We want to add a smoothing plane to the range, the size the trade calls No. 4. It's for school workshops, joiners and people who work wood at home, as the last tool on a board before it gets finished. Plan on 20,000 a year. The blade has to be 2 inches wide (50.8 mm), the trade width for this size. Users take shavings from about 0.05 to 0.3 mm in softwood and hardwood, and they must be able to change the depth to within 0.05 mm without letting go of the rear handle.

The edge should reach at least 0.5 mm out of the sole, and draw back at least 1 mm inside it for storage. Few people hone square, so let them correct an edge that is 0.5 mm out across its width. For difficult grain the opening ahead of the edge must close to 0.75 mm, and for rough work it must open to 2 mm; a screwdriver is fine for that. The blade comes out of the plane several times a day. That has to work without tools and with no more than 50 N from the hand, and the blade mustn't come loose in use. We want at least 15 mm of blade to sharpen away.

People push with up to 200 N and lean on the front with up to 150 N. Allow for 200 N on the edge when it hits a knot. It should weigh between 1.3 and 1.8 kg: lighter ones chatter and heavier ones tire pupils. It has to fit a cabinet slot 280 mm long, 70 mm wide and 120 mm high. Workshops are often unheated and a bit damp, but we can ask people to wipe it with oil.

# The design

**What the cut asks for**

I set the blade at 45°, bevel down, with a 25° bevel. That leaves 20° of clearance behind the edge. A 200 N cut then splits into 200 × cos 45° = 141 N up the bed and 141 N into it. So the blade needs firm support close to its edge, and a clamp that stops it creeping upwards.

The pushing hand stays on the handle, so the depth control must lie just ahead of it. A 0.05 mm step needs a fine motion.

**Four choices that set the layout**

| Choice | Taken | Alternative | Why it loses |
|---|---|---|---|
| Body material | grey iron, about 100 cm³ and 0.7 kg | aluminium | saves about 0.44 kg; the plane falls to about 1.15 kg, under the 1.3 kg floor |
| Blade bed | separate frog that slides on the body | bed cast in one with the body | gives one fixed opening, not 0.75 to 2 mm |
| Depth drive | wheel behind the frog, working through a rocking yoke | M7 x 1 screw along the bed | 0.71 mm of depth a turn, with its knob up at the blade's top |
| Clamp | lever cap with a cam | lever cap with a thumbscrew | the force depends on the hand each time |

**A body that fits the slot**

The sole is 245 x 60 mm. Its 52 mm mouth takes the 50.8 mm blade with 0.6 mm at each side. The floor is 4 mm thick and the cheeks are 3.5 mm at their foot, rising to about 45 mm beside the frog. A cross rib stands between mouth and knob.

**Holding the edge still**

The frog's bed runs down to 7 mm from the edge. Its toe stands on a low seat right behind the mouth, and its rear on a higher one. The cap presses 9 to 12 mm from the edge, over the bed, and the chipbreaker's lip passes part of that on to the overhang.

Two M5 screws hold the frog, 8 mm deep in the body. At 2 N·m each gives about 2 kN (2 / (0.2 × 0.005)), so friction holds 0.15 × 4,000 = 600 N against a 200 N cut. Slots let the frog move 1 mm each way, and the opening runs from 0.5 to 2.5 mm. The blade's upper face always crosses the sole at the same place, so the depth setting doesn't alter the opening.

The chipbreaker's lip closes on the blade 1.2 mm behind the edge and turns the shaving. Its seat is ground 3° undercut, so the front of the lip touches first and shavings can't wedge under it.

**A clamp that shuts by thumb**

The cap hooks under a screw 48 mm up the bed. The cam presses on its upper end, 44.7 mm beyond the screw, and the lip presses about 38 mm below it. I estimate the clamp's stiffness at 6,500 N/mm. With a 0.75 mm pitch, an eighth of a turn past touching gives 0.094 × 6,500 = 610 N at the screw: about 280 N at the cam and 330 N at the lip.

In a knot, bed friction carries 0.15 × (610 + 141) = 113 N of the 141 N. The yoke takes the rest.

The cam's corner stops 0.8 mm past its pin, on a flat that keeps it shut. A leaf spring lies between cam and chipbreaker, so the turning cam doesn't drag the blade.

**Depth from a finger**

The wheel runs on a fixed M7 x 1 left-hand stud, so turning it clockwise, seen from behind, deepens the cut. Its groove carries the yoke's fork, 19.9 mm below the pivot. The yoke's nose, 10.4 mm above the pivot, passes through the blade's slot into a window in the chipbreaker. One turn moves the blade 10.4 / 19.9 = 0.52 mm along the bed, or 0.37 mm of depth. So 0.05 mm is about 49° of wheel.

Moving the clamped blade takes 2 × 0.15 × 610 = 183 N; I take 200 N. That is 105 N at the wheel, and about 14 N at its 26 mm rim with friction in thread and groove. The thread's lead angle is under 3°, so it locks itself.

**Squaring the edge**

A lever riveted to the frog carries a 10.6 mm disc in the blade's 11 mm slot. The frog's recess lets the disc move 2.2 mm each way, of which 0.2 mm is play. The remaining 2 mm acts about 82 mm from the cap's lip and tilts the blade 1.4°, or 1.2 mm across its width.

**Handles that stay tight**

Each handle is held by an M5 rod and a sunk nut. A 200 N push 56 mm above the floor tips the tote about its toe, some 60 mm from the rod: 200 × 56 / 60 = 187 N, or 14 MPa in the 4.2 mm core. S235 yields at 235 MPa, which leaves most of its strength for the nut's preload. A nib under the toe stops the tote turning. The nuts have 4 mm of spare thread to follow the wood as it shrinks.

**Making 20,000 a year**

| Pieces | Material | Process | What it asks of the shape |
|---|---|---|---|
| Body | grey iron | sand cast, milled, mouth broached, sole ground, painted | draft, fillets, 3 mm stock on the sole |
| Frog, lever cap | grey iron | sand cast, milled, drilled, painted; cap's nose ground | draft, stock on working faces, a blunt cast nose |
| Yoke, cam lever | sintered steel | pressed and sintered; yoke's fork milled | one outline along the pull |
| Blade | O1 tool steel | blanked, hardened to 60 HRC, ground | round slot ends, grinding stock |
| Chipbreaker | C45 | stamped, bent, tapped, lip ground | holes clear of the bends |
| Lateral lever | C45 | stamped, bent, hardened | 3 mm inside radii |
| Leaf spring | spring steel | stamped, bent | 4 mm inside radii |
| Cap and chipbreaker screws, stud, lateral rivet and disc | C10C | cold formed; threads rolled | plain stepped shapes |
| Handle rods | S235 | cut from wire, threaded | chamfered ends |
| Depth wheel | 11SMnPb30 | turned, tapped, knurled | open groove |
| Barrel nuts | brass C360 | turned, tapped, slotted | room for the tap |
| Tote | beech | routed, drilled, varnished | flat sides |
| Knob | beech | turned, bored, varnished | smooth profile |

The small steel pieces are blackened. I buy the M5 x 16 frog screws, plain and wave washers, grooved pins and leaf rivet.

**Putting it together**

1. Screw the rods into the body, slide on tote and knob, and tighten the nuts.
2. Rivet the disc to the lateral lever, and the lever to the frog over its wave washer.
3. Add yoke and pin. Hold the wheel in the fork, and screw the stud through it into the frog with threadlocker. Start the cap screw.
4. Screw the frog to the body.
5. Screw the chipbreaker to the blade, and lay the pair over yoke and disc.
6. Pin the cam in the cap, and press in the rivet that holds the leaf. Hook on the cap and close the cam.

**Check against the brief**

| Target | Verdict |
|---|---|
| 20,000 a year | processes chosen to suit; cycle times and capacity to be worked out; not costed |
| Slot 280 x 70 x 120 mm | met: 245 x 60 x 108 mm, the height at the lateral lever |
| 1.3 to 1.8 kg | met: about 1.6 kg |
| 50.8 mm blade | met |
| Shavings 0.05 to 0.3 mm, softwood and hardwood | the depths lie within the edge's 1.2 mm reach, at 0.37 mm a turn; the cut to be tested in both woods |
| Depth within 0.05 mm, hand on the handle | 49° of wheel, 46 to 55 mm ahead of the handle; feel to be tested |
| Edge 0.5 mm out, 1 mm in | met: 1.2 mm out, 1.8 mm in |
| 0.5 mm out of square | met: 1.2 mm each way |
| Opening 0.75 to 2 mm | met: 0.5 to 2.5 mm |
| Blade out without tools, 50 N; not loose in use | estimated 22 to 39 N at an eighth of a turn; force and hold to be tested |
| 15 mm to sharpen away | met: 20 mm, even at full feed |
| 200 N push, 150 N press, 200 N cut | handle rod and frog screws carry the push and the cut, as worked out above; the press and the whole plane to be tested |
| Damp workshop | sole and blackened steel need the oil; to be tested |

Weak spots that remain:

- The cam is sensitive to the cap screw. At a quarter turn past touching I expect about 63 N, over the limit, so the instructions must say no more than an eighth. Nothing in the model holds the screw to that, so this stays open: before release the screw needs a stop, or the cap more spring.
- Reversing the depth wheel loses about one turn in play. Users should finish each setting by feeding forwards.
- The frog screws lie under the blade, so changing the opening means taking the blade out.
- Parting blade and chipbreaker for honing takes a screwdriver.
- The blade's slot ends 120 mm from the edge, which limits its sharpening life.

design.py (build123d, millimetres) builds the pieces and their assembly, and ends with product, the parts list, where each made piece names the folder of its shop programs. Its other words: bodies: what moves as one, the first standing still; joins: how the copies of a body hold; joints: a tree, each at 0 in the pose drawn; holds_by: the pair that keeps a setting, or hand, or load; flexible: thin and springy; stops: copies that meet at the end of a range; followers: pushed along until they touch; order: each copy with the way it comes from, and how far; show: about six seconds of the product at work; set: formed after fitting; pushed: stays until it is moved on; digs: goes into the ground; limbs: a latch, tab or flap that bends as part of its piece; yearly: how many are made in a year; spec: the ratings, loads, sizes and flows of such a product; turn: leaves its place by turning. Part 1 of 2:

FILE: design.py
"""No. 4 iron smoothing plane. The cutting edge lies at the origin, the toe toward +x."""
from math import asin, copysign, cos, degrees, hypot, pi, radians, sin, tan

from build123d import *


# Pieces on the bed are drawn with x up the bed and z square to it, from the blade's upper face.
BED_ANGLE = 45
BED = Plane.XY.rotated((0, 0, 180)).rotated((0, BED_ANGLE, 0))
DRAFT = 1.5

# Body
WIDTH, FLOOR, THROAT, BODY_STOCK = 60, 4, 53, 3
HEEL, CHEEK_REAR, CHEEK_FRONT, TOE = -178, -166.5, 59.5, 67
CHEEK = [(CHEEK_REAR + 0.3, 15), (-135, 17.5), (-106, 20), (-82, 23), (-61, 30.5), (-42, 41), (-25, 45.3), (-8, 40.5), (10, 26.5), (28, 17.5), (46, 13.3), (CHEEK_FRONT - 0.3, 10)]
RIB_X, RIB_TOP, RIB_T = 20, 19, 4
MOUTH_REAR, MOUTH_FRONT, MOUTH_W = -7, 1.5, 52
LOW_SEAT, LOW_SEAT_REAR, LOW_SEAT_R = 3, -26, 5  # sunk into the floor, it carries the frog's toe right up to the mouth
HIGH_SEAT, HIGH_SEAT_L, HIGH_SEAT_W = 14, 14, 40
GUIDE_X, GUIDE_L, GUIDE_W, GUIDE_TOP = -16.5, 9, 5.8, 6.5  # centres the frog's toe
LOW_SEAT_FRONT = GUIDE_X + GUIDE_L / 2 + 2 * LOW_SEAT_R
FROG_SCREW_X, FROG_SCREW_Y, FROG_SCREW_L = -36, 12, 16
KNOB_X, KNOB_BOSS_D, KNOB_BOSS_TOP = 45, 12, 13
TOTE_BOSS_X, TOTE_BOSS_D, TOTE_BOSS_TIP, TOTE_BOSS_TOP, ROD_LEAN = -163.5, 14, 10, 15, 17  # boss and nib taper, so that the tote slides down its rod
NIB_X, NIB_D, NIB_TIP, NIB_TOP = -114, 6.5, 4, 9
M5, M5_CORE, M6, M6_CORE = 5, 4.2, 6, 5.2
TAP_PAST, DRILL_PAST, RUN_OUT = 1.5, 3, 1.2
ROD_IN_BODY, ROD_IN_NUT, ROD_THREAD = 7, 6, 12
TOTE_AXIS = Plane((TOTE_BOSS_X + 1.5, 0, TOTE_BOSS_TOP)).rotated((0, ROD_LEAN, 0))
KNOB_AXIS = Plane((KNOB_X, 0, KNOB_BOSS_TOP))

# Handles
TOTE_T, TOTE_ROUND, TOTE_TOE = 24, 10, -103
TOTE_BACK = [(-191, 122), (-156.5, 77), (-178, 44), (-178, -10)]
TOTE_BACK_R = [18, 60]
TOTE_FRONT = [(-107, 106), (-151, 20.5), (-85, 15)]
TOTE_FRONT_R = [19]
TOTE_TOP = [(-174, 101.5), (-147, 97.5), (-114, 85.5)]
TOTE_SEAT, KNOB_SEAT = 63.5, 26.5  # where the barrel nuts bear, above the bosses
KNOB_TOP, KNOB_FOOT_R, KNOB_FOOT_TOP = 58, 12.5, 7.5
KNOB = [[(11.2, 9.3), (9.4, 14.5), (11.2, 20.5)], [(11.2, 20.5), (15.7, 29.5), (17.2, 39.5)], [(17.2, 39.5), (14.4, 51), (7, KNOB_TOP)]]
COUNTERBORE = 11.5
ROD_HOLE, KNOB_RECESS_D, NIB_HOLE, TOTE_RECESS_D, TOTE_RECESS_TOP = 6.5, 13, 7.5, 16, 18.5
NUT_D, NUT_L, NUT_WAIST, NUT_WAIST_Z = 11, 17, 9, (4, 12)
NUT_THREAD = ROD_IN_NUT + 4  # spare thread takes up the wood as it shrinks
SLOT_W, SLOT_DEPTH = 1.5, 1.6

# Blade and chipbreaker
BLADE_W, BLADE_T, BLADE_L, BLADE_SHOULDER, BLADE_TOP_W, BEVEL = 50.8, 2, 138.5, 104, 31, 25
BLADE_SLOT, BLADE_SLOT_END, BLADE_EYE, BLADE_EYE_U = 11, 120, 16, 46  # 22 can be sharpened away before the slot's end meets the lateral disc
BREAKER_T, BREAKER_L, BREAKER_SHOULDER, BREAKER_TOP_W = 2, 120, 74, 25
SETBACK, ARCH, ARCH_REAR, ARCH_UP, ARCH_DOWN, ARCH_R = 1.2, 4.5, 12.5, 18, 45, 3  # the arch's top is flat, and stays tight under the cap's lip as the blade is fed
UNDERCUT, LIP_STOCK = 3, 0.3  # the lip's seat is ground so that its front edge closes on the blade
BREAKER_EYE, WINDOW = (16, 11), (4.2, 12)
BREAKER_SCREW_U, BREAKER_THREAD, BREAKER_PITCH, BREAKER_HEAD, BREAKER_SCREW_L = 65, 8, 0.75, (15, 3.5), 4.5  # a fine thread, tapped straight through the strip

# Frog
FACE, BACK = -BLADE_T, -7.5
FROG_W, FROG_SHOULDER, FROG_TOP, FROG_REAR, FROG_STOCK = 48, 109, 114, -61, 2
FROG_NOSE = 7  # the bed runs down past the cap's lip, nearly to the blade's bevel
FROG_TOE, FROG_STEP, FROG_HOLLOW, FROG_WALL, FROG_WEB, FROG_SPINE = -17, -25, -48, 5, 14, 24
WELL_W, WELL_FLOOR, FROG_SLOT, FROG_TRAVEL, GUIDE_SLOT = 12, 21, 5.5, 1, 6
FEED = 1.7  # so far the blade can be fed past the sole, along the bed
POCKET_U, POCKET_W, POCKET_FLOOR = (BREAKER_SCREW_U - BREAKER_HEAD[0] / 2 - FEED, 76.5), 18, -6.2  # room for the chipbreaker screw, and its stop
YOKE_SLOT_U, YOKE_SLOT_W = (70, 89), 5
RECESS_U, RECESS_W, RECESS_FLOOR, RECESS_BACK = 85, 15, -6.6, -10.5  # sinks lever and rivet under the blade

# Depth adjuster
NOSE_U, NOSE_W, NOSE_D, PIVOT_W = 82, 0.4, 4, -10
PIVOT = BED.from_local_coords((NOSE_U, 0, PIVOT_W))
YOKE_T, YOKE_HUB, YOKE_ARM, YOKE_END, YOKE_PIN, YOKE_PIN_L, YOKE_HOLE = 4.6, 10, 4.4, 7.8, 3, 20, 3.1
YOKE_W, YOKE_SHOULDER, YOKE_GAP, YOKE_CROTCH, YOKE_GAP_R = 17, 6.5, 11.8, 10.5, 2  # the fork, measured down from the pin
YOKE_BACK, YOKE_KNEE = 4.2, (-3.4, -11.5)  # the arm is cranked, and its ends stand behind the pin
STUD_Z, STUD_D, STUD_PITCH, STUD_L, STUD_END, STUD_SEAT, SPOT_D = 31, 7, 1, 30.5, 8, -58, 20  # M7 left hand from end to end, screwed home in the frog
WHEEL_D, WHEEL_RIM, WHEEL_L, WHEEL_DISH = 26, 10, 26, (18, 4)  # the rim is knurled, and drawn plain
NECK_D, NECK_L, FLANGE, GROOVE_D, GROOVE_W = 17, 13, 2, 11, 8  # the groove for the yoke
WHEEL_X = PIVOT.X - YOKE_BACK + GROOVE_W / 2 + FLANGE

# Lateral adjuster
LEVER_U, LEVER_T, LEVER_ARM, LEVER_L = 102, 2, 9.5, 71  # the pivot and the short arm under the blade
LEVER_SET_AT, LEVER_SET, LEVER_SET_R, LEVER_NECK, LEVER_EYE, LEVER_END = 29, 20, 3, 5.5, 12, 9.5
EAR_L, EAR_H, EAR_R = 17, 8.5, 3  # the least bend radius of the hardening strip
DISC_D, DISC_T, DISC_SHANK, DISC_TAIL = BLADE_SLOT - 0.4, 3.5, 4, (6, 0.5)
RIVET_HEAD, RIVET_SHOULDER, RIVET_D, RIVET_TAIL = (7.5, 1.5), 5, 4, (6, 1.5)
WAVE_GAP = 0.7  # a wave washer under the lever gives it friction
PLAY = 0.2

# Lever cap: sections along it as (place, half width, crown, fullness)
CAP_UNDER = 7.5
CAP_BLADE = [(9, 24.5, 10.2, 3), (19, 24.5, 13, 3), (30, 24.5, 15.2, 3), (41, 24.5, 16.5, 3), (52, 24.5, 17.2, 3)]
CAP_NECK = [CAP_BLADE[-1], (61, 19.5, 17.4, 3), (71, 14.3, 17.4, 3.2), (81, 10.8, 17.4, 3.6), (91, 9.5, 17.4, 4.5), (101, 9.5, 17.4, 5)]
CAP_END, CAP_BEVEL = 99.5, 40
CAP_LIP, CAP_FOOT, CAP_FOOT_RUN = 0.8, 12, 20
CAP_SCREW_U, CAP_SEAT, CAP_HEAD, CAP_SCREW_L, CAP_THREAD_L, CAP_PITCH = 48, 11, (10, 3), 24, 14, 0.75  # the screw's shank, whose fine thread sets the clamp
KEYHOLE_U, KEYHOLE_D, KEYHOLE_W = 37.5, 11, 6.5
DISH = [(CAP_SEAT + 1.5, 29, 54, 17), (18, 19, 62, 38)]  # as (height, start, end, width); it thins the cap, which springs under the cam
CAM_U, CAM_W, CAM_T, CAM_PIN, CAM_PIN_L, FORK_U, FORK_W = 93.5, 12.8, 6.5, 4, 18, 85.7, 6.8
PADDLE_FROM, PADDLE_W, PADDLE_TIP, CAM_OPEN = 8, 12, 30.5, 116
OVER_CENTRE = 0.8  # the lobe's corner lies so far past the pin
LEAF_T, LEAF_W, LEAF_U, LEAF_R = 0.5, 12, (59, 71, 91.5, 100), 4
LEAF_PIN_U, LEAF_PIN_D, LEAF_PIN_L = 64, 2.5, 5

UP = (Align.CENTER, Align.CENTER, Align.MIN)
DOWN = (Align.CENTER, Align.CENTER, Align.MAX)


def slope(angle):
    return tan(radians(angle))


def on_bed(u, w):
    """The place (x, z) that lies u up the bed and w above it."""
    point = BED.from_local_coords((u, 0, w))
    return point.X, point.Z


def both_sides(half):
    """An outline from its half above the x axis."""
    return [(x, -y) for x, y in half] + half[::-1]


def slot(start, end, width, y=0):
    """A slot from start to end over all."""
    with BuildSketch() as sketch:
        with Locations(((start + end) / 2, y)):
            SlotOverall(end - start, width)
    return sketch.sketch


def bent(middle, radius, thickness):
    """The section of a strip that is bent along its middle line."""
    with BuildSketch() as section:
        with BuildLine():
            FilletPolyline(middle, radius=radius + thickness / 2)
        trace(line_width=thickness)
    return section.sketch


def blind_hole(d, depth, core=None, core_depth=None):
    """A hole down from z = 0, with the drill's point; with core, a tapped one."""
    core, core_depth = core or d, core_depth or depth
    steps = [(d / 2, -depth), (core / 2, -depth)] if core < d else []
    with BuildPart() as hole:
        with BuildSketch(Plane.XZ):
            Polygon((0, 1), (d / 2, 1), *steps, (core / 2, -core_depth), (0, -core_depth - core / 2 * slope(20)), align=None)
        revolve(axis=Axis.Z)
    return hole.part


def tapped(d, core, engaged):
    return blind_hole(d, engaged + TAP_PAST, core, engaged + DRILL_PAST)


def turned(profile):
    with BuildPart() as piece:
        with BuildSketch(Plane.XZ):
            Polygon(*profile, align=None)
        revolve(axis=Axis.Z)
    return piece.part


def low_seat():
    """The low seat, on each side of the guide and in front of it."""
    with BuildSketch(Plane.XY.offset(LOW_SEAT)) as seat:
        with Locations([((LOW_SEAT_REAR + LOW_SEAT_FRONT) / 2, side * (MOUTH_W + GUIDE_W) / 4) for side in (-1, 1)]):
            RectangleRounded(LOW_SEAT_FRONT - LOW_SEAT_REAR, (MOUTH_W - GUIDE_W) / 2, LOW_SEAT_R)
        with Locations((LOW_SEAT_FRONT, 0)):
            Rectangle(2 * LOW_SEAT_R, MOUTH_W / 2, align=(Align.MAX, Align.CENTER))
    return seat.sketch


def body_casting(stock=0):
    """The body as it leaves the sand, with stock on the sole, sides and frog seats."""
    half, seat_stock = WIDTH / 2, stock / 2
    with BuildPart() as body:
        with BuildSketch(Plane.XZ) as side:
            with BuildLine():
                Spline(CHEEK)
                Polyline(CHEEK[0], (CHEEK_REAR, FLOOR), (HEEL - 1, FLOOR), (HEEL - 1, -stock), (TOE + 1, -stock), (TOE + 1, FLOOR), (CHEEK_FRONT, FLOOR), CHEEK[-1])
            make_face()
            fillet(side.vertices().filter_by(lambda v: v.Y > FLOOR + 1), 4.5)
        extrude(amount=half + 2 * stock, both=True)
        with BuildSketch(Plane.YZ):
            Polygon(*[(y, z) for z, y in both_sides([(FLOOR, THROAT / 2), (FLOOR + 50, THROAT / 2 + 50 * slope(1))])], align=None)
        extrude(amount=200, both=True, mode=Mode.SUBTRACT)
        inside = lambda edge: abs(edge.center().Y) < half - 1 and edge.length > 100
        fillet(body.edges().filter_by(inside).group_by(Axis.Z)[-1], 1.2)
        fillet(body.edges().filter_by(inside).filter_by(Axis.X), 2)
        # Round toe and heel
        with BuildSketch(Plane.XY.offset(-BODY_STOCK)):
            with BuildLine():
                wide, front, rear = half + BODY_STOCK, CHEEK_FRONT - 1, CHEEK_REAR + 2
                ThreePointArc((front, -wide), (TOE, 0), (front, wide))
                ThreePointArc((rear, -wide), (HEEL, 0), (rear, wide))
                Line((rear, wide), (front, wide))
                Line((rear, -wide), (front, -wide))
            make_face()
        extrude(amount=52, taper=1, mode=Mode.INTERSECT)
        if stock:
            extrude(low_seat(), amount=seat_stock)
        # The throat: sides that lead the blade into the mouth, and a front wall relieved for the shaving
        for z, rear, front, width in (1, MOUTH_REAR + 2, MOUTH_FRONT, MOUTH_W), (7.5, MOUTH_REAR + 1.5, MOUTH_FRONT + 1.6, THROAT):
            with BuildSketch(Plane.XY.offset(z)):
                with Locations(((rear + front) / 2, 0)):
                    Rectangle(front - rear, width)
        loft(mode=Mode.SUBTRACT)
        # Cross rib
        with BuildSketch(Plane.XZ) as rib:
            with Locations((RIB_X, FLOOR - 1)):
                Polygon((-5, 0), (5, 0), (5, 1), (RIB_T / 2 + 0.6, 1), (RIB_T / 2, RIB_TOP - 3), (-RIB_T / 2, RIB_TOP - 3), (-RIB_T / 2 - 0.6, 1), (-5, 1), align=None)
            fillet(rib.vertices().group_by(Axis.Y)[-1], 1.8)
            fillet(rib.vertices().group_by(Axis.Y)[1].sort_by(Axis.X)[1:3], 2)
        extrude(amount=THROAT / 2 + 1, both=True)
        # The frog's guide and high seat, bosses for the rods, nib for the tote
        with BuildSketch(Plane.XY.offset(FLOOR)):
            with Locations((GUIDE_X, 0)):
                Rectangle(GUIDE_L, GUIDE_W + 3)
        extrude(amount=GUIDE_TOP - FLOOR, taper=DRAFT)
        with BuildSketch(Plane.XY.offset(FLOOR)):
            with Locations((FROG_SCREW_X, 0)):
                SlotOverall(HIGH_SEAT_W, HIGH_SEAT_L, rotation=90)
        extrude(amount=HIGH_SEAT - FLOOR + seat_stock, taper=DRAFT)
        fillet(body.edges(Select.LAST).group_by(Axis.Z)[0], 2)
        for x, d, tip, top in (KNOB_X, KNOB_BOSS_D, KNOB_BOSS_D - 1, KNOB_BOSS_TOP), (NIB_X, NIB_D, NIB_TIP, NIB_TOP):
            with Locations((x, 0, FLOOR)):
                Cone(d / 2, tip / 2, top - FLOOR, align=UP)
        for plane, d in (Plane((TOTE_BOSS_X, 0, FLOOR)), TOTE_BOSS_D), (TOTE_AXIS, TOTE_BOSS_TIP):
            with BuildSketch(plane):
                Circle(d / 2)
        loft()
    return body.part


FROG_SCREWS = [(FROG_SCREW_X, side * FROG_SCREW_Y) for side in (-1, 1)]
FROG_SCREW_IN = FROG_SCREW_L - 1 - (WELL_FLOOR - HIGH_SEAT)


def make_body():
    with BuildPart() as body:
        add(body_casting())
        with Locations(((MOUTH_REAR + MOUTH_FRONT) / 2, 0, 0)):
            Box(MOUTH_FRONT - MOUTH_REAR, MOUTH_W, 2 * FLOOR, mode=Mode.SUBTRACT)
        extrude(low_seat(), amount=GUIDE_TOP, mode=Mode.SUBTRACT)
        with Locations(*[(x, y, HIGH_SEAT) for x, y in FROG_SCREWS]):
            add(tapped(M5, M5_CORE, FROG_SCREW_IN), mode=Mode.SUBTRACT)
        with Locations(KNOB_AXIS, TOTE_AXIS):
            add(tapped(M5, M5_CORE, ROD_IN_BODY), mode=Mode.SUBTRACT)
    return body.part


def frog_wall(profile, thickness, y=0):
    """A wall of the frog, which thins away from the bed."""
    with BuildPart() as wall:
        with BuildSketch(Plane.XZ.offset(y)):
            add(profile)
        extrude(amount=thickness / 2, both=True)
        draft(wall.faces().filter_by(Axis.Y), BED.offset(BACK).reverse(), DRAFT)
    return wall.part


def frog_casting(stock=0):
    """The frog as it leaves the sand, with stock on its bed and feet."""
    low, high, toe = LOW_SEAT - stock, HIGH_SEAT - stock, FROG_TOE + stock
    under_bed = lambda x, w: (x, w / cos(radians(BED_ANGLE)) - x)
    with BuildSketch() as block:
        Polygon(on_bed(FROG_TOP + 1, FACE + stock), on_bed(FROG_TOP + 1, BACK), under_bed(FROG_HOLLOW, BACK), (FROG_HOLLOW, high), (toe + low - high, high), (toe, low), (under_bed(low, FACE + stock)[1], low), align=None)
        fillet(block.vertices().sort_by_distance((*under_bed(FROG_HOLLOW, BACK), 0))[0], 4)
    with BuildSketch() as cheek:
        Polygon(on_bed(90, BACK + 1), on_bed(90, BACK), under_bed(FROG_REAR, BACK), (FROG_REAR, high), (FROG_HOLLOW + 1, high), under_bed(FROG_HOLLOW + 1, BACK + 1), align=None)
        fillet(cheek.vertices().sort_by_distance((*under_bed(FROG_REAR, BACK), 0))[0], 8)
    with BuildSketch() as spine:
        Polygon(*[on_bed(*p) for p in [(FROG_TOP + 1, BACK + 1), (FROG_TOP + 1, RECESS_BACK), (NOSE_U + 10, RECESS_BACK), (NOSE_U + 4, PIVOT_W - 4.5), (NOSE_U - 2.5, PIVOT_W - 4.5), (NOSE_U - 6, PIVOT_W - 1), (52, PIVOT_W - 1), (52, BACK + 1)]], align=None)
        fillet(spine.vertices().sort_by_distance((PIVOT.X, PIVOT.Z, 0))[:4], 4)
    with BuildPart() as frog:
        with BuildSketch(Plane.XZ):
            add(block.sketch)
        extrude(amount=FROG_W / 2 + 1, both=True)
        add(frog_wall(cheek.sketch, FROG_WEB))
        add(frog_wall(spine.sketch, FROG_SPINE))
        for side in -1, 1:
            add(frog_wall(cheek.sketch, 2 * FROG_WALL, side * (FROG_W / 2 - 0.5)))
        with BuildSketch(BED.offset(FACE + FROG_STOCK)) as outline:
            with BuildLine():
                Polyline((FROG_SHOULDER, FROG_W / 2), (FROG_NOSE, FROG_W / 2), (FROG_NOSE, -FROG_W / 2), (FROG_SHOULDER, -FROG_W / 2))
                ThreePointArc((FROG_SHOULDER, FROG_W / 2), (FROG_TOP, 0), (FROG_SHOULDER, -FROG_W / 2))
            make_face()
            fillet(outline.vertices().group_by(Axis.X)[-1], 4)
        extrude(amount=-40, taper=1, mode=Mode.INTERSECT)
    return frog.part


CAP_SCREW_IN = CAP_SCREW_L - CAP_SEAT + FACE
STUD_AXIS = Plane((STUD_SEAT, 0, STUD_Z), x_dir=(0, 1, 0), z_dir=(-1, 0, 0))
FROG_SLOT_L = M5 + 2 * FROG_TRAVEL


def make_frog():
    with BuildPart() as frog:
        add(frog_casting())
        # The step behind the toe, screw wells and slots, and the groove for the guide
        with Locations((FROG_STEP, 0, 0)):
            Box(FROG_STEP - FROG_HOLLOW, FROG_W + 2, HIGH_SEAT, align=(Align.MAX, Align.CENTER, Align.MIN), mode=Mode.SUBTRACT)
        with BuildSketch(Plane.XY.offset(WELL_FLOOR)):
            add([slot(x - WELL_W / 2 - FROG_TRAVEL, 0, WELL_W, y) for x, y in FROG_SCREWS])
        extrude(amount=30, mode=Mode.SUBTRACT)
        with BuildSketch():
            with Locations(FROG_SCREWS):
                SlotOverall(FROG_SLOT_L, FROG_SLOT)
        extrude(amount=WELL_FLOOR, mode=Mode.SUBTRACT)
        Box(-2 * FROG_STEP, GUIDE_SLOT, GUIDE_TOP + 1, align=UP, mode=Mode.SUBTRACT)
        # Pockets in the bed
        with BuildSketch(BED.offset(POCKET_FLOOR)):
            add(slot(*POCKET_U, POCKET_W))
        with BuildSketch(BED.offset(RECESS_FLOOR)):
            add(slot(RECESS_U, FROG_TOP + RECESS_W, RECESS_W))
        with BuildSketch(BED.offset(PIVOT_W - 6)):
            add(slot(*YOKE_SLOT_U, YOKE_SLOT_W))
        extrude(amount=20, mode=Mode.SUBTRACT)
        # Holes for the lateral rivet, cap screw, stud and yoke pin
        with Locations(BED * Pos(LEVER_U, 0, 0)):
            Hole((RIVET_D + PLAY) / 2, 1 - RECESS_BACK)
        with Locations(BED * Pos(CAP_SCREW_U, 0, FACE)):
            add(blind_hole(M6, CAP_SCREW_IN + 2, M6_CORE, CAP_SCREW_IN + 4), mode=Mode.SUBTRACT)
        with Locations(STUD_AXIS):
            Cylinder(SPOT_D / 2, STUD_SEAT - FROG_REAR + 1, align=UP, mode=Mode.SUBTRACT)
            add(tapped(STUD_D, STUD_D - STUD_PITCH, STUD_END), mode=Mode.SUBTRACT)
        with Locations(PIVOT):
            Cylinder(YOKE_PIN / 2, FROG_SPINE + 2, rotation=(90, 0, 0), mode=Mode.SUBTRACT)
    return frog.part


def tote_edges():
    """The back and the front of the tote, drawn on past its ends."""
    with BuildLine() as back:
        FilletPolyline(TOTE_BACK, radius=TOTE_BACK_R)
    with BuildLine() as front:
        FilletPolyline(TOTE_FRONT, radius=TOTE_FRONT_R)
    return back.wire(), front.wire()


def tote_blank():
    with BuildSketch() as blank:
        with BuildLine():
            add(tote_edges())
            ends = Line(TOTE_BACK[0], TOTE_FRONT[0]), Polyline(TOTE_BACK[-1], (TOTE_FRONT[-1][0], TOTE_BACK[-1][1]), TOTE_FRONT[-1])
        make_face()
    return blank.sketch


def tote_trim():
    """Foot, toe and top."""
    with BuildSketch() as trim:
        with BuildLine():
            ThreePointArc(TOTE_TOP)
            Polyline(TOTE_TOP[0], (HEEL - 6, TOTE_TOP[0][1] - 20), (HEEL - 6, FLOOR), (TOTE_TOE + 1, FLOOR), (TOTE_TOE - 2, 20), TOTE_TOP[-1])
        make_face()
    return trim.sketch

def make_tote():
    with BuildPart() as tote:
        with BuildSketch(Plane.XZ):
            add(tote_blank())
        extrude(amount=TOTE_T / 2, both=True)
        rims = [e for face in tote.faces().filter_by(Axis.Y) for e in face.edges()]
        fillet([e for e in rims if TOTE_BACK[-1][1] < e.center().Z < TOTE_FRONT[0][1] and e.center().X < TOTE_FRONT[-1][0] - 1], TOTE_ROUND)
        with BuildSketch(Plane.XZ):
            add(tote_trim())
        extrude(amount=TOTE_T, both=True, mode=Mode.INTERSECT)
        with Locations((TOTE_BOSS_X, 0, 0)):
            Cylinder(TOTE_RECESS_D / 2, TOTE_RECESS_TOP, align=UP, mode=Mode.SUBTRACT)
        with Locations((NIB_X, 0, 0)):
            Cylinder(NIB_HOLE / 2, NIB_TOP + 1, align=UP, mode=Mode.SUBTRACT)
        with Locations(TOTE_AXIS):
            Cylinder(ROD_HOLE / 2, TOTE_SEAT, align=UP, mode=Mode.SUBTRACT)
        with Locations(TOTE_AXIS.offset(TOTE_SEAT)):
            Cylinder(COUNTERBORE / 2, 30, align=UP, mode=Mode.SUBTRACT)
    return tote.part


def make_knob():
    with BuildPart() as knob:
        with BuildSketch(Plane.XZ):
            with BuildLine():
                Polyline(KNOB[-1][-1], (0, KNOB_TOP), (0, FLOOR), (KNOB_FOOT_R, FLOOR), (KNOB_FOOT_R, KNOB_FOOT_TOP), KNOB[0][0])
                for arc in KNOB:
                    ThreePointArc(arc)
            make_face()
        revolve(axis=Axis.Z)
        Cylinder(ROD_HOLE / 2, KNOB_TOP, align=UP, mode=Mode.SUBTRACT)
        Cylinder(KNOB_RECESS_D / 2, KNOB_BOSS_TOP + 1, align=UP, mode=Mode.SUBTRACT)
        with Locations((0, 0, KNOB_BOSS_TOP + KNOB_SEAT)):
            Cylinder(COUNTERBORE / 2, 20, align=UP, mode=Mode.SUBTRACT)
    return knob.part


TOTE_ROD_L, KNOB_ROD_L = (ROD_IN_BODY + seat + ROD_IN_NUT for seat in (TOTE_SEAT, KNOB_SEAT))


def pin(d, length, edge):
    with BuildPart() as piece:
        Cylinder(d / 2, length, align=UP)
        chamfer(piece.edges().filter_by(GeomType.CIRCLE), edge)
    return piece.part


def make_tote_rod():
    return pin(M5, TOTE_ROD_L, 0.5)


def make_knob_rod():
    return pin(M5, KNOB_ROD_L, 0.5)


def slotted(profile):
    """A round piece with a screwdriver slot in its top."""
    with BuildPart() as piece:
        add(turned(profile))
        with Locations((0, 0, max(z for r, z in profile))):
            Box(20, SLOT_W, SLOT_DEPTH, align=DOWN, mode=Mode.SUBTRACT)
    return piece.part


def make_barrel_nut():
    r, waist, (low, high) = NUT_D / 2, NUT_WAIST / 2, NUT_WAIST_Z
    with BuildPart() as nut:
        add(slotted([(0, 0), (r - 0.4, 0), (r, 0.4), (r, low), (waist, low), (waist, high), (r, high), (r, NUT_L - 0.6), (r - 0.6, NUT_L), (0, NUT_L)]))
        add(tapped(M5, M5_CORE, NUT_THREAD), rotation=(180, 0, 0), mode=Mode.SUBTRACT)
    return nut.part


def blade_outline():
    with BuildSketch() as outline:
        Polygon(*both_sides([(0, BLADE_W / 2), (BLADE_SHOULDER, BLADE_W / 2), (BLADE_L, BLADE_TOP_W / 2)]), align=None)
        fillet(outline.vertices().group_by(Axis.X)[-1], 3)
        add(slot(BLADE_EYE_U, BLADE_SLOT_END, BLADE_SLOT), mode=Mode.SUBTRACT)
        with Locations((BLADE_EYE_U, 0)):
            Circle(BLADE_EYE / 2, mode=Mode.SUBTRACT)
    return outline.sketch


def make_blade():
    with BuildPart() as blade:
        extrude(blade_outline(), amount=BLADE_T, dir=(0, 0, -1))
        split(bisect_by=Plane.XY.rotated((0, BEVEL, 0)))
    return blade.part


def arch_line():
    """The chipbreaker's middle line, from its top over the arch to the lip as it is stamped."""
    down, t = radians(ARCH_DOWN), BREAKER_T / 2
    lip, top = (SETBACK + t * sin(down) - LIP_STOCK * cos(down), -t * cos(down) - LIP_STOCK * sin(down)), ARCH - t
    return [(BREAKER_L, t), (ARCH_REAR + (top - t) / slope(ARCH_UP), t), (ARCH_REAR, top), (lip[0] + (top - lip[1]) / tan(down), top), lip]


def breaker_outline(start=0):
    with BuildSketch() as outline:
        Polygon(*both_sides([(start, BLADE_W / 2), (BREAKER_SHOULDER, BLADE_W / 2), (BREAKER_L, BREAKER_TOP_W / 2)]), align=None)
        fillet(outline.vertices().group_by(Axis.X)[-1], 3)
        with Locations((CAP_SCREW_U, 0)):
            SlotOverall(*BREAKER_EYE, mode=Mode.SUBTRACT)
        with Locations((NOSE_U, 0)):
            RectangleRounded(*WINDOW, 1, mode=Mode.SUBTRACT)
    return outline.sketch


def make_chipbreaker():
    with BuildPart() as breaker:
        with BuildSketch(Plane.XZ):
            add(bent(arch_line(), ARCH_R, BREAKER_T))
        extrude(amount=BLADE_W, both=True)
        extrude(breaker_outline(), amount=10, both=True, mode=Mode.INTERSECT)
        with Locations(Plane((SETBACK, 0, 0)).rotated((0, -UNDERCUT, 0))):
            Box(5 * BREAKER_T, 2 * BLADE_W, 2 * BREAKER_T, align=DOWN, mode=Mode.SUBTRACT)
        with Locations((BREAKER_SCREW_U, 0)):
            Hole(BREAKER_THREAD / 2)
    return breaker.part


def screw_profile(d, length, head):
    """A shank with a chamfered tip under a crowned head."""
    r, h = head[0] / 2, head[1]
    return [(0, -length), (d / 2 - 0.5, -length), (d / 2, 0.5 - length), (d / 2, 0), (r, 0), (r, h - 1), (r - 0.6, h - 0.45), (r - 2, h), (0, h)]


def make_chipbreaker_screw():
    return slotted(screw_profile(BREAKER_THREAD, BREAKER_SCREW_L, BREAKER_HEAD))


def make_cap_screw():
    return slotted(screw_profile(M6, CAP_SCREW_L, CAP_HEAD))


def cap_section(u, half, crown, fullness):
    """Flat below and crowned above; the flanks lean in for draft."""
    height, points = crown - CAP_UNDER, []
    for k in range(13):
        angle = pi / 2 * (1 - copysign(abs(1 - k / 6) ** 0.8, 6 - k))
        rise = abs(sin(angle)) ** (2 / fullness) if 0 < k < 12 else 0
        points.append((u, (half - height * rise * slope(3)) * copysign(abs(cos(angle)) ** (2 / fullness), cos(angle)), CAP_UNDER + height * rise))
    return Face(Wire([Edge.make_spline(points, parameters=list(range(13))), Edge.make_line(points[-1], points[0])]))


def cap_casting(stock=0):
    """The lever cap as it leaves the sand, with stock under its lip."""
    front, half = CAP_BLADE[0][:2]
    with BuildPart() as cap:
        loft([cap_section(*row) for row in CAP_BLADE])
        loft([cap_section(*row) for row in CAP_NECK])
        with BuildSketch(Plane.XZ) as ends:
            Polygon((front - 0.1, 3), (CAP_END + 0.3, 3), (CAP_END - 0.3, 18), (front + 0.5, 18), align=None)
            fillet(ends.vertices().group_by(Axis.Y)[-1].sort_by(Axis.X)[-1], 6)
        extrude(amount=30, both=True, mode=Mode.INTERSECT)
        # The foot that presses the chipbreaker's arch
        for w, inset, rear in (CAP_UNDER, 0.1, CAP_FOOT_RUN), (ARCH, 0.3, CAP_FOOT):
            with BuildSketch(Plane.XY.offset(w)):
                Polygon(*both_sides([(front + inset, half - inset), (rear, half - inset)]), align=None)
        loft()
        if stock:
            extrude(cap.faces().sort_by(Axis.Z)[0], amount=stock, taper=3)
        # The dish round the screw head
        for w, start, end, width in DISH:
            with BuildSketch(Plane.XY.offset(w)):
                add(slot(start, end, width))
        loft(mode=Mode.SUBTRACT)
    return cap.part


def make_lever_cap():
    with BuildPart() as cap:
        add(cap_casting())
        # The nose is ground to a thin lip, over which the shaving passes
        split(bisect_by=Plane((CAP_BLADE[0][0], 0, ARCH + CAP_LIP)).rotated((0, -CAP_BEVEL, 0)), keep=Keep.BOTTOM)
        with BuildSketch(Plane.XY.offset(CAP_SEAT)):
            add(slot(KEYHOLE_U - KEYHOLE_D / 2, CAP_SCREW_U + KEYHOLE_D / 2, KEYHOLE_D))
        with BuildSketch():
            add(slot(KEYHOLE_U, CAP_SCREW_U + KEYHOLE_W / 2, KEYHOLE_W))
            with Locations((FORK_U, 0)):
                Rectangle(20, FORK_W, align=(Align.MIN, Align.CENTER))
            with Locations((KEYHOLE_U, 0)):
                Circle(KEYHOLE_D / 2)
        extrude(amount=20, mode=Mode.SUBTRACT)
        with Locations((CAM_U, 0, CAM_W)):
            Cylinder(CAM_PIN / 2, 30, rotation=(90, 0, 0), mode=Mode.SUBTRACT)
        with Locations((LEAF_PIN_U, 0, CAP_UNDER)):
            add(blind_hole(LEAF_PIN_D, LEAF_PIN_L), rotation=(180, 0, 0), mode=Mode.SUBTRACT)
    return cap.part


def cam_profile():
    """About the pin: the lobe rises to a corner just past centre, and the flat behind it keeps the cam shut."""
    flat = BREAKER_T + LEAF_T - CAM_W
    with BuildSketch() as profile:
        with BuildLine():
            Spline((-6, 4.3), (-7.2, -1.5), (-5.8, -6.8), (-OVER_CENTRE, flat), tangents=[(-0.4, -1), (1, -0.2)])
            Polyline((-OVER_CENTRE, flat), (6, flat), (8, -8))
            ThreePointArc((8, -8), (17.5, 2.8), (28.5, -4.5))
            RadiusArc((28.5, -4.5), (30.3, -3.7), -1)
            crown = ThreePointArc((30.3, -3.7), (23.5, 4.7), (13.5, 6.2))
            Spline((13.5, 6.2), (3, 4.5), (-6, 4.3), tangents=[crown % 1, (-1, 0)])
        make_face()
    return profile.sketch


def cam_plan():
    """Seen from above: the lobe, and the paddle that flares from it."""
    with BuildSketch() as plan:
        with BuildLine():
            Polyline((-10, 0), (-10, CAM_T / 2), (PADDLE_FROM, CAM_T / 2))
            Spline((PADDLE_FROM, CAM_T / 2), (20, PADDLE_W / 2), (PADDLE_TIP + 0.5, CAM_T / 2), tangents=[(1, 0.1), (1, -0.8)])
            Line((PADDLE_TIP + 0.5, CAM_T / 2), (PADDLE_TIP + 0.5, 0))
            mirror(about=Plane.XZ)
        make_face()
    return plan.sketch


def make_cam_lever():
    with BuildPart() as cam:
        with BuildSketch(Plane.XZ):
            add(cam_profile())
            Circle((CAM_PIN + PLAY) / 2, mode=Mode.SUBTRACT)
        extrude(amount=PADDLE_W, both=True)
        extrude(cam_plan(), amount=15, both=True, mode=Mode.INTERSECT)
    return cam.part


LEAF_LINE = list(zip(LEAF_U, [CAP_UNDER - LEAF_T / 2] * 2 + [BREAKER_T + LEAF_T / 2] * 2))


def leaf_outline(end=LEAF_U[-1]):
    with BuildSketch() as outline:
        with Locations(((LEAF_U[0] + end) / 2, 0)):
            RectangleRounded(end - LEAF_U[0], LEAF_W, 2)
        with Locations((LEAF_PIN_U, 0)):
            Circle((LEAF_PIN_D + PLAY) / 2, mode=Mode.SUBTRACT)
    return outline.sketch


def make_leaf_spring():
    with BuildPart() as leaf:
        with BuildSketch(Plane.XZ):
            add(bent(LEAF_LINE, LEAF_R, LEAF_T))
        extrude(amount=LEAF_W, both=True)
        extrude(leaf_outline(), amount=10, both=True, mode=Mode.INTERSECT)
    return leaf.part


YOKE_DROP, NOSE_REACH = PIVOT.Z - STUD_Z, NOSE_W - PIVOT_W


def yoke_outline():
    """About the pin: the nose leans square to the bed, the arm is cranked back and hangs into the wheel's groove."""
    with BuildSketch() as outline:
        Circle(YOKE_HUB / 2)
        with Locations(Rot(0, 0, 90 - BED_ANGLE)):
            Polygon(*both_sides([(0, YOKE_HUB / 2 - 1), (NOSE_REACH - 1.2, NOSE_D / 2 - 0.5)]), align=None)
            with Locations((NOSE_REACH, 0)):
                Circle(NOSE_D / 2)
        arm = [(0, 0, YOKE_HUB / 2 - 0.5), (*YOKE_KNEE, YOKE_ARM / 2), (-YOKE_BACK, -YOKE_DROP, YOKE_ARM / 2)]
        Polygon(*[(x - r, y) for x, y, r in arm], *[(x + r, y) for x, y, r in arm[::-1]], align=None)
        with Locations((-YOKE_BACK, -YOKE_DROP)):
            Circle(YOKE_END / 2)
        fillet(outline.vertices().filter_by(lambda v: -YOKE_DROP < v.Y < -YOKE_CROTCH), 1.5)
    return outline.sketch


def yoke_blank():
    """The yoke as it is pressed, before its fork is milled."""
    with BuildPart() as blank:
        extrude(yoke_outline(), amount=YOKE_W / 2, both=True)
        with BuildSketch(Plane.YZ):
            for side, edge in (1, Align.MIN), (-1, Align.MAX):
                with Locations((-YOKE_SHOULDER, side * YOKE_T / 2)):
                    RectangleRounded(YOKE_DROP, YOKE_W, 0.5, align=(Align.MIN, edge))
        extrude(amount=2 * YOKE_HUB, both=True, mode=Mode.SUBTRACT)
        Hole(YOKE_HOLE / 2)
    return blank.part


def make_yoke():
    with BuildPart() as yoke:
        add(yoke_blank())
        with BuildSketch(Plane.YZ):
            with Locations((-YOKE_CROTCH, 0)):
                RectangleRounded(YOKE_DROP, YOKE_GAP, YOKE_GAP_R, align=(Align.MAX, Align.CENTER))
        extrude(amount=YOKE_HUB, both=True, mode=Mode.SUBTRACT)
    return yoke.part


def make_depth_stud():
    r = STUD_D / 2
    return slotted([(0, -STUD_END), (r - 0.5, -STUD_END), (r, 0.5 - STUD_END), (r, STUD_L - 0.5), (r - 0.5, STUD_L), (0, STUD_L)])


def make_depth_wheel():
    r, neck, rim = WHEEL_D / 2, NECK_D / 2, WHEEL_L - WHEEL_RIM
    with BuildPart() as wheel:
        add(turned([(0, 0), (neck - 0.4, 0), (neck, 0.4), (neck, NECK_L), (r - 1, rim - 0.5), (r, rim + 0.5), (r, WHEEL_L - 0.6), (r - 0.6, WHEEL_L), (0, WHEEL_L)]))
        with BuildSketch(Plane.XY.offset(FLANGE)):
            Circle(r)
            Circle(GROOVE_D / 2, mode=Mode.SUBTRACT)
        extrude(amount=GROOVE_W, mode=Mode.SUBTRACT)
        with Locations((0, 0, WHEEL_L)):
            CounterBoreHole(STUD_D / 2, WHEEL_DISH[0] / 2, WHEEL_DISH[1])
    return wheel.part


LEVER_TAIL = LEVER_L - LEVER_SET_AT
LEVER_TIP = Plane((LEVER_SET_AT, 0, LEVER_T / 2)).rotated((0, LEVER_SET, 0)) * Pos(LEVER_TAIL, 0, 0)


def lever_outline(length=LEVER_L):
    with BuildSketch() as outline:
        Polygon(*both_sides([(-LEVER_ARM, LEVER_END / 2), (0, LEVER_EYE / 2), (6, LEVER_END / 2), (LEVER_L - EAR_L - 4, LEVER_NECK / 2), (length, LEVER_NECK / 2)]), align=None)
        with Locations((-LEVER_ARM, 0)):
            Circle(LEVER_END / 2)
            Circle((DISC_SHANK + PLAY) / 2, mode=Mode.SUBTRACT)
        Circle((RIVET_SHOULDER + PLAY) / 2, mode=Mode.SUBTRACT)
    return outline.sketch


def ear_outline():
    """One ear of the thumb tab, back from the lever's tip and down from its middle plane."""
    root = -EAR_R - LEVER_T / 2 - 0.5
    with BuildSketch() as ear:
        with BuildLine():
            Polyline((-EAR_L, root), (-EAR_L, EAR_R), (0, EAR_R), (0, root))
            Spline((0, root), (-6, 0.5 - EAR_H), (-EAR_L, root), tangents=[(0, -1), (-1, 0.6)])
        make_face()
    return ear.sketch


def make_lateral_lever():
    tip, side = LEVER_TIP.position, LEVER_NECK / 2 + EAR_R + LEVER_T / 2
    with BuildPart() as tab:
        with BuildSketch(Plane.YZ):
            add(bent([(-side, -EAR_H), (-side, 0), (side, 0), (side, -EAR_H)], EAR_R, LEVER_T))
        extrude(amount=-EAR_L)
        with BuildSketch(Plane.XZ):
            add(ear_outline())
        extrude(amount=10, both=True, mode=Mode.INTERSECT)
    with BuildPart() as lever:
        with BuildSketch(Plane.XZ):
            add(bent([(-15, LEVER_T / 2), (LEVER_SET_AT, LEVER_T / 2), (tip.X, tip.Z)], LEVER_SET_R, LEVER_T))
        extrude(amount=10, both=True)
        extrude(lever_outline(), amount=20, both=True, mode=Mode.INTERSECT)
        add(LEVER_TIP * tab.part)
    return lever.part


def rivet_profile(head, steps, tail=None):
    """A flat head on z = 0, the shank's steps (diameter, end) below it, and the tail as it is peened over."""
    points, z = [(0, head[1]), (head[0] / 2 - 0.3, head[1]), (head[0] / 2, head[1] - 0.3), (head[0] / 2, 0)], 0
    for d, end in steps + ([(tail[0], steps[-1][1] - tail[1])] if tail else []):
        points, z = points + [(d / 2, z), (d / 2, end)], end
    return points + [(0, z)]


DISC = (DISC_D, DISC_T), [(DISC_SHANK, -LEVER_T)], DISC_TAIL
RIVET = RIVET_HEAD, [(RIVET_SHOULDER, -LEVER_T - WAVE_GAP), (RIVET_D, RECESS_BACK - RECESS_FLOOR - LEVER_T - WAVE_GAP)], RIVET_TAIL


def make_lateral_disc():
    return turned(rivet_profile(*DISC))


def make_lateral_rivet():
    return turned(rivet_profile(*RIVET))


def make_frog_screw():
    with BuildPart() as screw:
        add(turned([(0, -FROG_SCREW_L), (1.9, -FROG_SCREW_L), (M5 / 2, 0.6 - FROG_SCREW_L), (M5 / 2, 0), (4.75, 0), (4.75, 1.7), (2.85, 3.7), (0, 3.7)]))
        with Locations((0, 0, 3.7)):
            for turn in 0, 90:
                Box(4.6, 1, 2, rotation=(0, 0, turn), align=DOWN, mode=Mode.SUBTRACT)
    return screw.part


def make_frog_washer():
    return turned([(2.65, 0), (5, 0), (5, 1), (2.65, 1)])


def make_wave_washer():
    return turned([(2.65, 0), (5, 0), (5, 0.5), (2.65, 0.5)])


def make_leaf_rivet():
    return turned([(0, -LEAF_PIN_L), (LEAF_PIN_D / 2, -LEAF_PIN_L), (LEAF_PIN_D / 2, 0), (2.3, 0), (2, 0.9), (1, 1.5), (0, 1.6)])


FLIP = Rot(180, 0, 0)
LEVER_AT = BED * Pos(LEVER_U, 0, RECESS_FLOOR + WAVE_GAP)
YOKE_AT = Pos(PIVOT) * Rot(90, 0, 0)
CAM_AT = BED * Pos(CAM_U, 0, CAM_W)

if __name__ == "__main__":
    nut, screw, washer = make_barrel_nut(), make_frog_screw(), make_frog_washer()
    assembly = Compound(children=[
        Location() * make_body(),  # Body-1
        Location() * make_tote(),  # Tote-1
        TOTE_AXIS * Pos(0, 0, -ROD_IN_BODY) * make_tote_rod(),  # Tote rod-1
        Pos(KNOB_X, 0, 0) * make_knob(),  # Knob-1
        KNOB_AXIS * Pos(0, 0, -ROD_IN_BODY) * make_knob_rod(),  # Knob rod-1
        TOTE_AXIS * Pos(0, 0, TOTE_SEAT) * nut,  # Barrel nut-1
        KNOB_AXIS * Pos(0, 0, KNOB_SEAT) * nut,  # Barrel nut-2
        Location() * make_frog(),  # Frog-1
        *[Pos(x, y, WELL_FLOOR) * washer for x, y in FROG_SCREWS],  # Frog washer
        *[Pos(x, y, WELL_FLOOR + 1) * screw for x, y in FROG_SCREWS],  # Frog screw
        STUD_AXIS.location * make_depth_stud(),  # Depth stud-1
        STUD_AXIS * Pos(0, 0, STUD_SEAT - WHEEL_X) * make_depth_wheel(),  # Depth wheel-1
        YOKE_AT * make_yoke(),  # Yoke-1
        YOKE_AT * Pos(0, 0, -YOKE_PIN_L / 2) * pin(YOKE_PIN, YOKE_PIN_L, 0.3),  # Yoke pin-1
        LEVER_AT * Pos(0, 0, -WAVE_GAP) * make_wave_washer(),  # Wave washer-1
        LEVER_AT * make_lateral_lever(),  # Lateral lever-1
        LEVER_AT * Pos(0, 0, LEVER_T) * make_lateral_rivet(),  # Lateral rivet-1
        LEVER_AT * Pos(-LEVER_ARM, 0, LEVER_T) * make_lateral_disc(),  # Lateral disc-1
        BED.location * make_blade(),  # Blade-1
        BED.location * make_chipbreaker(),  # Chipbreaker-1
        BED * Pos(BREAKER_SCREW_U, 0, FACE) * FLIP * make_chipbreaker_screw(),  # Chipbreaker screw-1
        BED * Pos(CAP_SCREW_U, 0, CAP_SEAT) * Rot(0, 0, 90) * make_cap_screw(),  # Cap screw-1
        BED.location * make_lever_cap(),  # Lever cap-1
        CAM_AT * make_cam_lever(),  # Cam lever-1
        CAM_AT * Rot(90, 0, 0) * Pos(0, 0, -CAM_PIN_L / 2) * pin(CAM_PIN, CAM_PIN_L, 0.4),  # Cam pin-1
        BED.location * make_leaf_spring(),  # Leaf spring-1
        BED * Pos(LEAF_PIN_U, 0, CAP_UNDER - LEAF_T) * FLIP * make_leaf_rivet(),  # Leaf rivet-1
    ])


def made(folder, material, finish, *threads):
    return {"folder": folder, "material": material, "finish": finish, "threads": list(threads)}


def thread(male, d, pitch, axis, start, end):
    return {"male": male, "d": d, "pitch": pitch, "from": axis.from_local_coords((0, 0, start)), "to": axis.from_local_coords((0, 0, end))}


def rod_threads(length):
    return thread(True, M5, 0.8, Plane.XY, 0, ROD_THREAD), thread(True, M5, 0.8, Plane.XY, length - ROD_THREAD, length)


JAPAN, BLACK = "#4b3b2c paint", "blackened steel"
X, Y, Z, U, W = Vector(1, 0, 0), Vector(0, 1, 0), Vector(0, 0, 1), BED.x_dir, BED.z_dir
# The wheel draws the blade up until it meets the frog, and feeds it until the chipbreaker screw meets the end of its pocket.
NOSE_LASH, ARM_LASH, PIN_LASH = (WINDOW[0] - NOSE_D) / 2, (GROOVE_W - YOKE_END) / 2, (YOKE_HOLE - YOKE_PIN) / 2
WHEEL_IN, YOKE_REACH = STUD_SEAT - WHEEL_X, hypot(YOKE_DROP, YOKE_BACK)
YOKE_LEAN = asin(YOKE_BACK / YOKE_REACH)
SWING_IN, SWING_OUT = asin((YOKE_BACK - WHEEL_IN + ARM_LASH) / YOKE_REACH) - YOKE_LEAN, asin((FEED + NOSE_LASH + PIN_LASH) / NOSE_REACH)
WHEEL_OUT, RETRACT = YOKE_REACH * sin(YOKE_LEAN + SWING_OUT) - YOKE_BACK + ARM_LASH + PIN_LASH, -NOSE_REACH * sin(SWING_IN) - NOSE_LASH
WHEEL_TURNS = [360 * travel / STUD_PITCH for travel in (-WHEEL_IN, WHEEL_OUT)]
YOKE_SWING = [degrees(SWING_IN - 2 * ARM_LASH / YOKE_REACH), degrees(SWING_OUT + 2 * ARM_LASH / YOKE_REACH)]
LEVER_SWING = degrees(asin((RECESS_W - DISC_D) / 2 / LEVER_ARM))

product = {
    "name": "No. 4 smoothing plane",
    "yearly": 20000,
    "pieces": {
        "Body": made("body", "cast iron", JAPAN, *[thread(False, M5, 0.8, Plane((x, y, HIGH_SEAT)), 0, -FROG_SCREW_IN - TAP_PAST) for x, y in FROG_SCREWS],
                     *[thread(False, M5, 0.8, axis, 0, -ROD_IN_BODY - TAP_PAST) for axis in (TOTE_AXIS, KNOB_AXIS)]),
        "Tote": made("tote", "beech", "oak"),  # both handles are beech under an oak-brown varnish
        "Knob": made("knob", "beech", "oak"),
        "Tote rod": made("tote_rod", "mild steel S235", BLACK, *rod_threads(TOTE_ROD_L)),
        "Knob rod": made("knob_rod", "mild steel S235", BLACK, *rod_threads(KNOB_ROD_L)),
        "Barrel nut": made("barrel_nut", "brass C360", "brass", thread(False, M5, 0.8, Plane.XY, 0, NUT_THREAD + TAP_PAST)),
        "Frog": made("frog", "cast iron", JAPAN, thread(False, STUD_D, STUD_PITCH, STUD_AXIS, 0, -STUD_END - TAP_PAST),
                     thread(False, M6, CAP_PITCH, Plane(BED * Pos(CAP_SCREW_U, 0, FACE)), 0, -CAP_SCREW_IN - 2)),
        "Frog screw": {"bought": f"ISO7045 M5x{FROG_SCREW_L}"},
        "Frog washer": {"bought": "ISO7089 M5"},
        "Depth stud": made("depth_stud", "cold-heading steel C10C", BLACK, thread(True, STUD_D, STUD_PITCH, Plane.XY, -STUD_END, STUD_L)),
        "Depth wheel": made("depth_wheel", "free-cutting steel 11SMnPb30", BLACK, thread(False, STUD_D, STUD_PITCH, Plane.XY, 0, WHEEL_L - WHEEL_DISH[1])),
        "Yoke": made("yoke", "sintered steel", BLACK),
        "Yoke pin": {"bought": f"ISO 8745 half-length grooved pin {YOKE_PIN} x {YOKE_PIN_L}", "material": "steel", "finish": BLACK, "grams": 1.1},
        "Wave washer": {"bought": "DIN137 M5"},  # squeezed by the rivet, and drawn flat
        "Lateral lever": made("lateral_lever", "steel C45", BLACK),
        "Lateral rivet": made("lateral_rivet", "cold-heading steel C10C", BLACK) | {"set": True},
        "Lateral disc": made("lateral_disc", "cold-heading steel C10C", BLACK) | {"set": True},
        "Blade": made("blade", "tool steel O1", BLACK),
        "Chipbreaker": made("chipbreaker", "steel C45", BLACK, thread(False, BREAKER_THREAD, BREAKER_PITCH, Plane((BREAKER_SCREW_U, 0, 0)), 0, BREAKER_T)),
        "Chipbreaker screw": made("chipbreaker_screw", "cold-heading steel C10C", BLACK, thread(True, BREAKER_THREAD, BREAKER_PITCH, Plane.XY, -BREAKER_SCREW_L, -RUN_OUT)),
        "Cap screw": made("cap_screw", "cold-heading steel C10C", BLACK, thread(True, M6, CAP_PITCH, Plane.XY, -CAP_SCREW_L, CAP_THREAD_L - CAP_SCREW_L)),
        "Lever cap": made("lever_cap", "cast iron", JAPAN),
        "Cam lever": made("cam_lever", "sintered steel", BLACK),
        "Cam pin": {"bought": f"ISO 8745 half-length grooved pin {CAM_PIN} x {CAM_PIN_L}", "material": "steel", "finish": BLACK, "grams": 1.8},
        "Leaf spring": made("leaf_spring", "spring steel", BLACK) | {"flexible": True},
        "Leaf rivet": {"bought": f"ISO 8746 round head grooved pin {LEAF_PIN_D} x {LEAF_PIN_L}", "material": "steel", "finish": BLACK, "grams": 0.3},
    },
    "bodies": {
        "frame": ["Body-1"],
        # The cap is hooked on, and lifts off with the cam open; its screw is turned to set the clamp. Both stand here as fixed
        "frog": ["Frog-1", "Depth stud-1", "Yoke pin-1", "Wave washer-1", "Lateral rivet-1", "Cap screw-1", "Lever cap-1", "Cam pin-1", "Leaf spring-1", "Leaf rivet-1"],
        "wheel": ["Depth wheel-1"],
        "yoke": ["Yoke-1"],
        "lever": ["Lateral lever-1", "Lateral disc-1"],
        "blade": ["Blade-1", "Chipbreaker-1", "Chipbreaker screw-1"],  # with the screw slack the chipbreaker slides, to set its lip; here it is tight
        "cam": ["Cam lever-1"],
    },
    "joins": [  # the three pressed pins grip by their grooves, and are drawn plain
        ["Yoke pin-1", "Frog-1", "press"],
        ["Depth stud-1", "Frog-1", "glue"],  # high-strength threadlocker
        ["Lateral rivet-1", "Frog-1", "stake"],
        ["Lateral disc-1", "Lateral lever-1", "stake"],
        ["Cam pin-1", "Lever cap-1", "press"],
        ["Leaf rivet-1", "Lever cap-1", "press"],
    ],
    "joints": [
        {"name": "mouth", "type": "slide", "on": "frame", "moves": "frog", "at": [FROG_SCREW_X, 0, HIGH_SEAT], "axis": X, "range": [-FROG_TRAVEL, FROG_TRAVEL], "holds_by": ["Frog washer-1", "Frog-1"]},
        {"name": "depth", "type": "screw", "on": "frog", "moves": "wheel", "at": STUD_AXIS.origin, "axis": X, "pitch": -STUD_PITCH, "range": WHEEL_TURNS},
        {"name": "yoke", "type": "hinge", "on": "frog", "moves": "yoke", "at": PIVOT, "axis": Y, "range": YOKE_SWING},
        {"name": "lateral", "type": "hinge", "on": "frog", "moves": "lever", "at": LEVER_AT.position, "axis": W, "range": [-LEVER_SWING, LEVER_SWING], "holds_by": ["Wave washer-1", "Lateral lever-1"]},
        # The cap holds the blade, with 280 N through the leaf and 330 N at its lip, once its screw is an eighth of a turn past touching; drawn unstrained
        {"name": "blade", "type": "turn-slide", "on": "frog", "moves": "blade", "at": BED.from_local_coords((15, 0, 0)), "axis": U, "about": W, "range": {"slide": [-FEED, RETRACT + 2 * NOSE_LASH], "turn": [-1.5, 1.5]}, "holds_by": ["Leaf spring-1", "Chipbreaker-1"]},
        {"name": "cam", "type": "hinge", "on": "frog", "moves": "cam", "at": CAM_AT.position, "axis": Y, "range": [0, CAM_OPEN], "holds_by": ["Cam lever-1", "leaf"]},
    ],
    "stops": [
        *[{"joint": "mouth", "at": side * FROG_TRAVEL, "between": ["Frog-1", "Frog screw-1"]} for side in (-1, 1)],
        *[{"joint": "lateral", "at": side * LEVER_SWING, "between": ["Lateral disc-1", "Frog-1"]} for side in (-1, 1)],
        {"joint": "depth", "at": WHEEL_TURNS[0], "between": ["Depth wheel-1", "Frog-1"]},
        {"joint": "blade.slide", "at": -FEED, "between": ["Chipbreaker screw-1", "Frog-1"]},
        {"joint": "cam", "at": CAM_OPEN, "between": ["Cam lever-1", "Lever cap-1"]},
    ],
    "followers": [
        {"joint": "yoke", "between": ["Yoke-1", "Depth wheel-1"], "pushed": True},
        {"joint": "blade.slide", "between": ["Chipbreaker-1", "Yoke-1"], "pushed": True},
        {"joint": "leaf", "between": ["leaf", "Cam lever-1"], "toward": 1},
        {"joint": "blade.turn", "between": ["Blade-1", "Lateral disc-1"], "pushed": True},
    ],
    "limbs": [{"name": "leaf", "of": "Leaf spring-1", "box": [[LEAF_U[1], -LEAF_W, 0], [LEAF_U[-1] + 1, LEAF_W, CAP_UNDER + 1]], "at": BED.from_local_coords((LEAF_U[1], 0, CAP_UNDER - LEAF_T / 2)), "axis": Y, "range": [-0.6, 8]}],
    "digs": ["Blade-1"],  # the edge goes below the sole into the wood, not into the ground
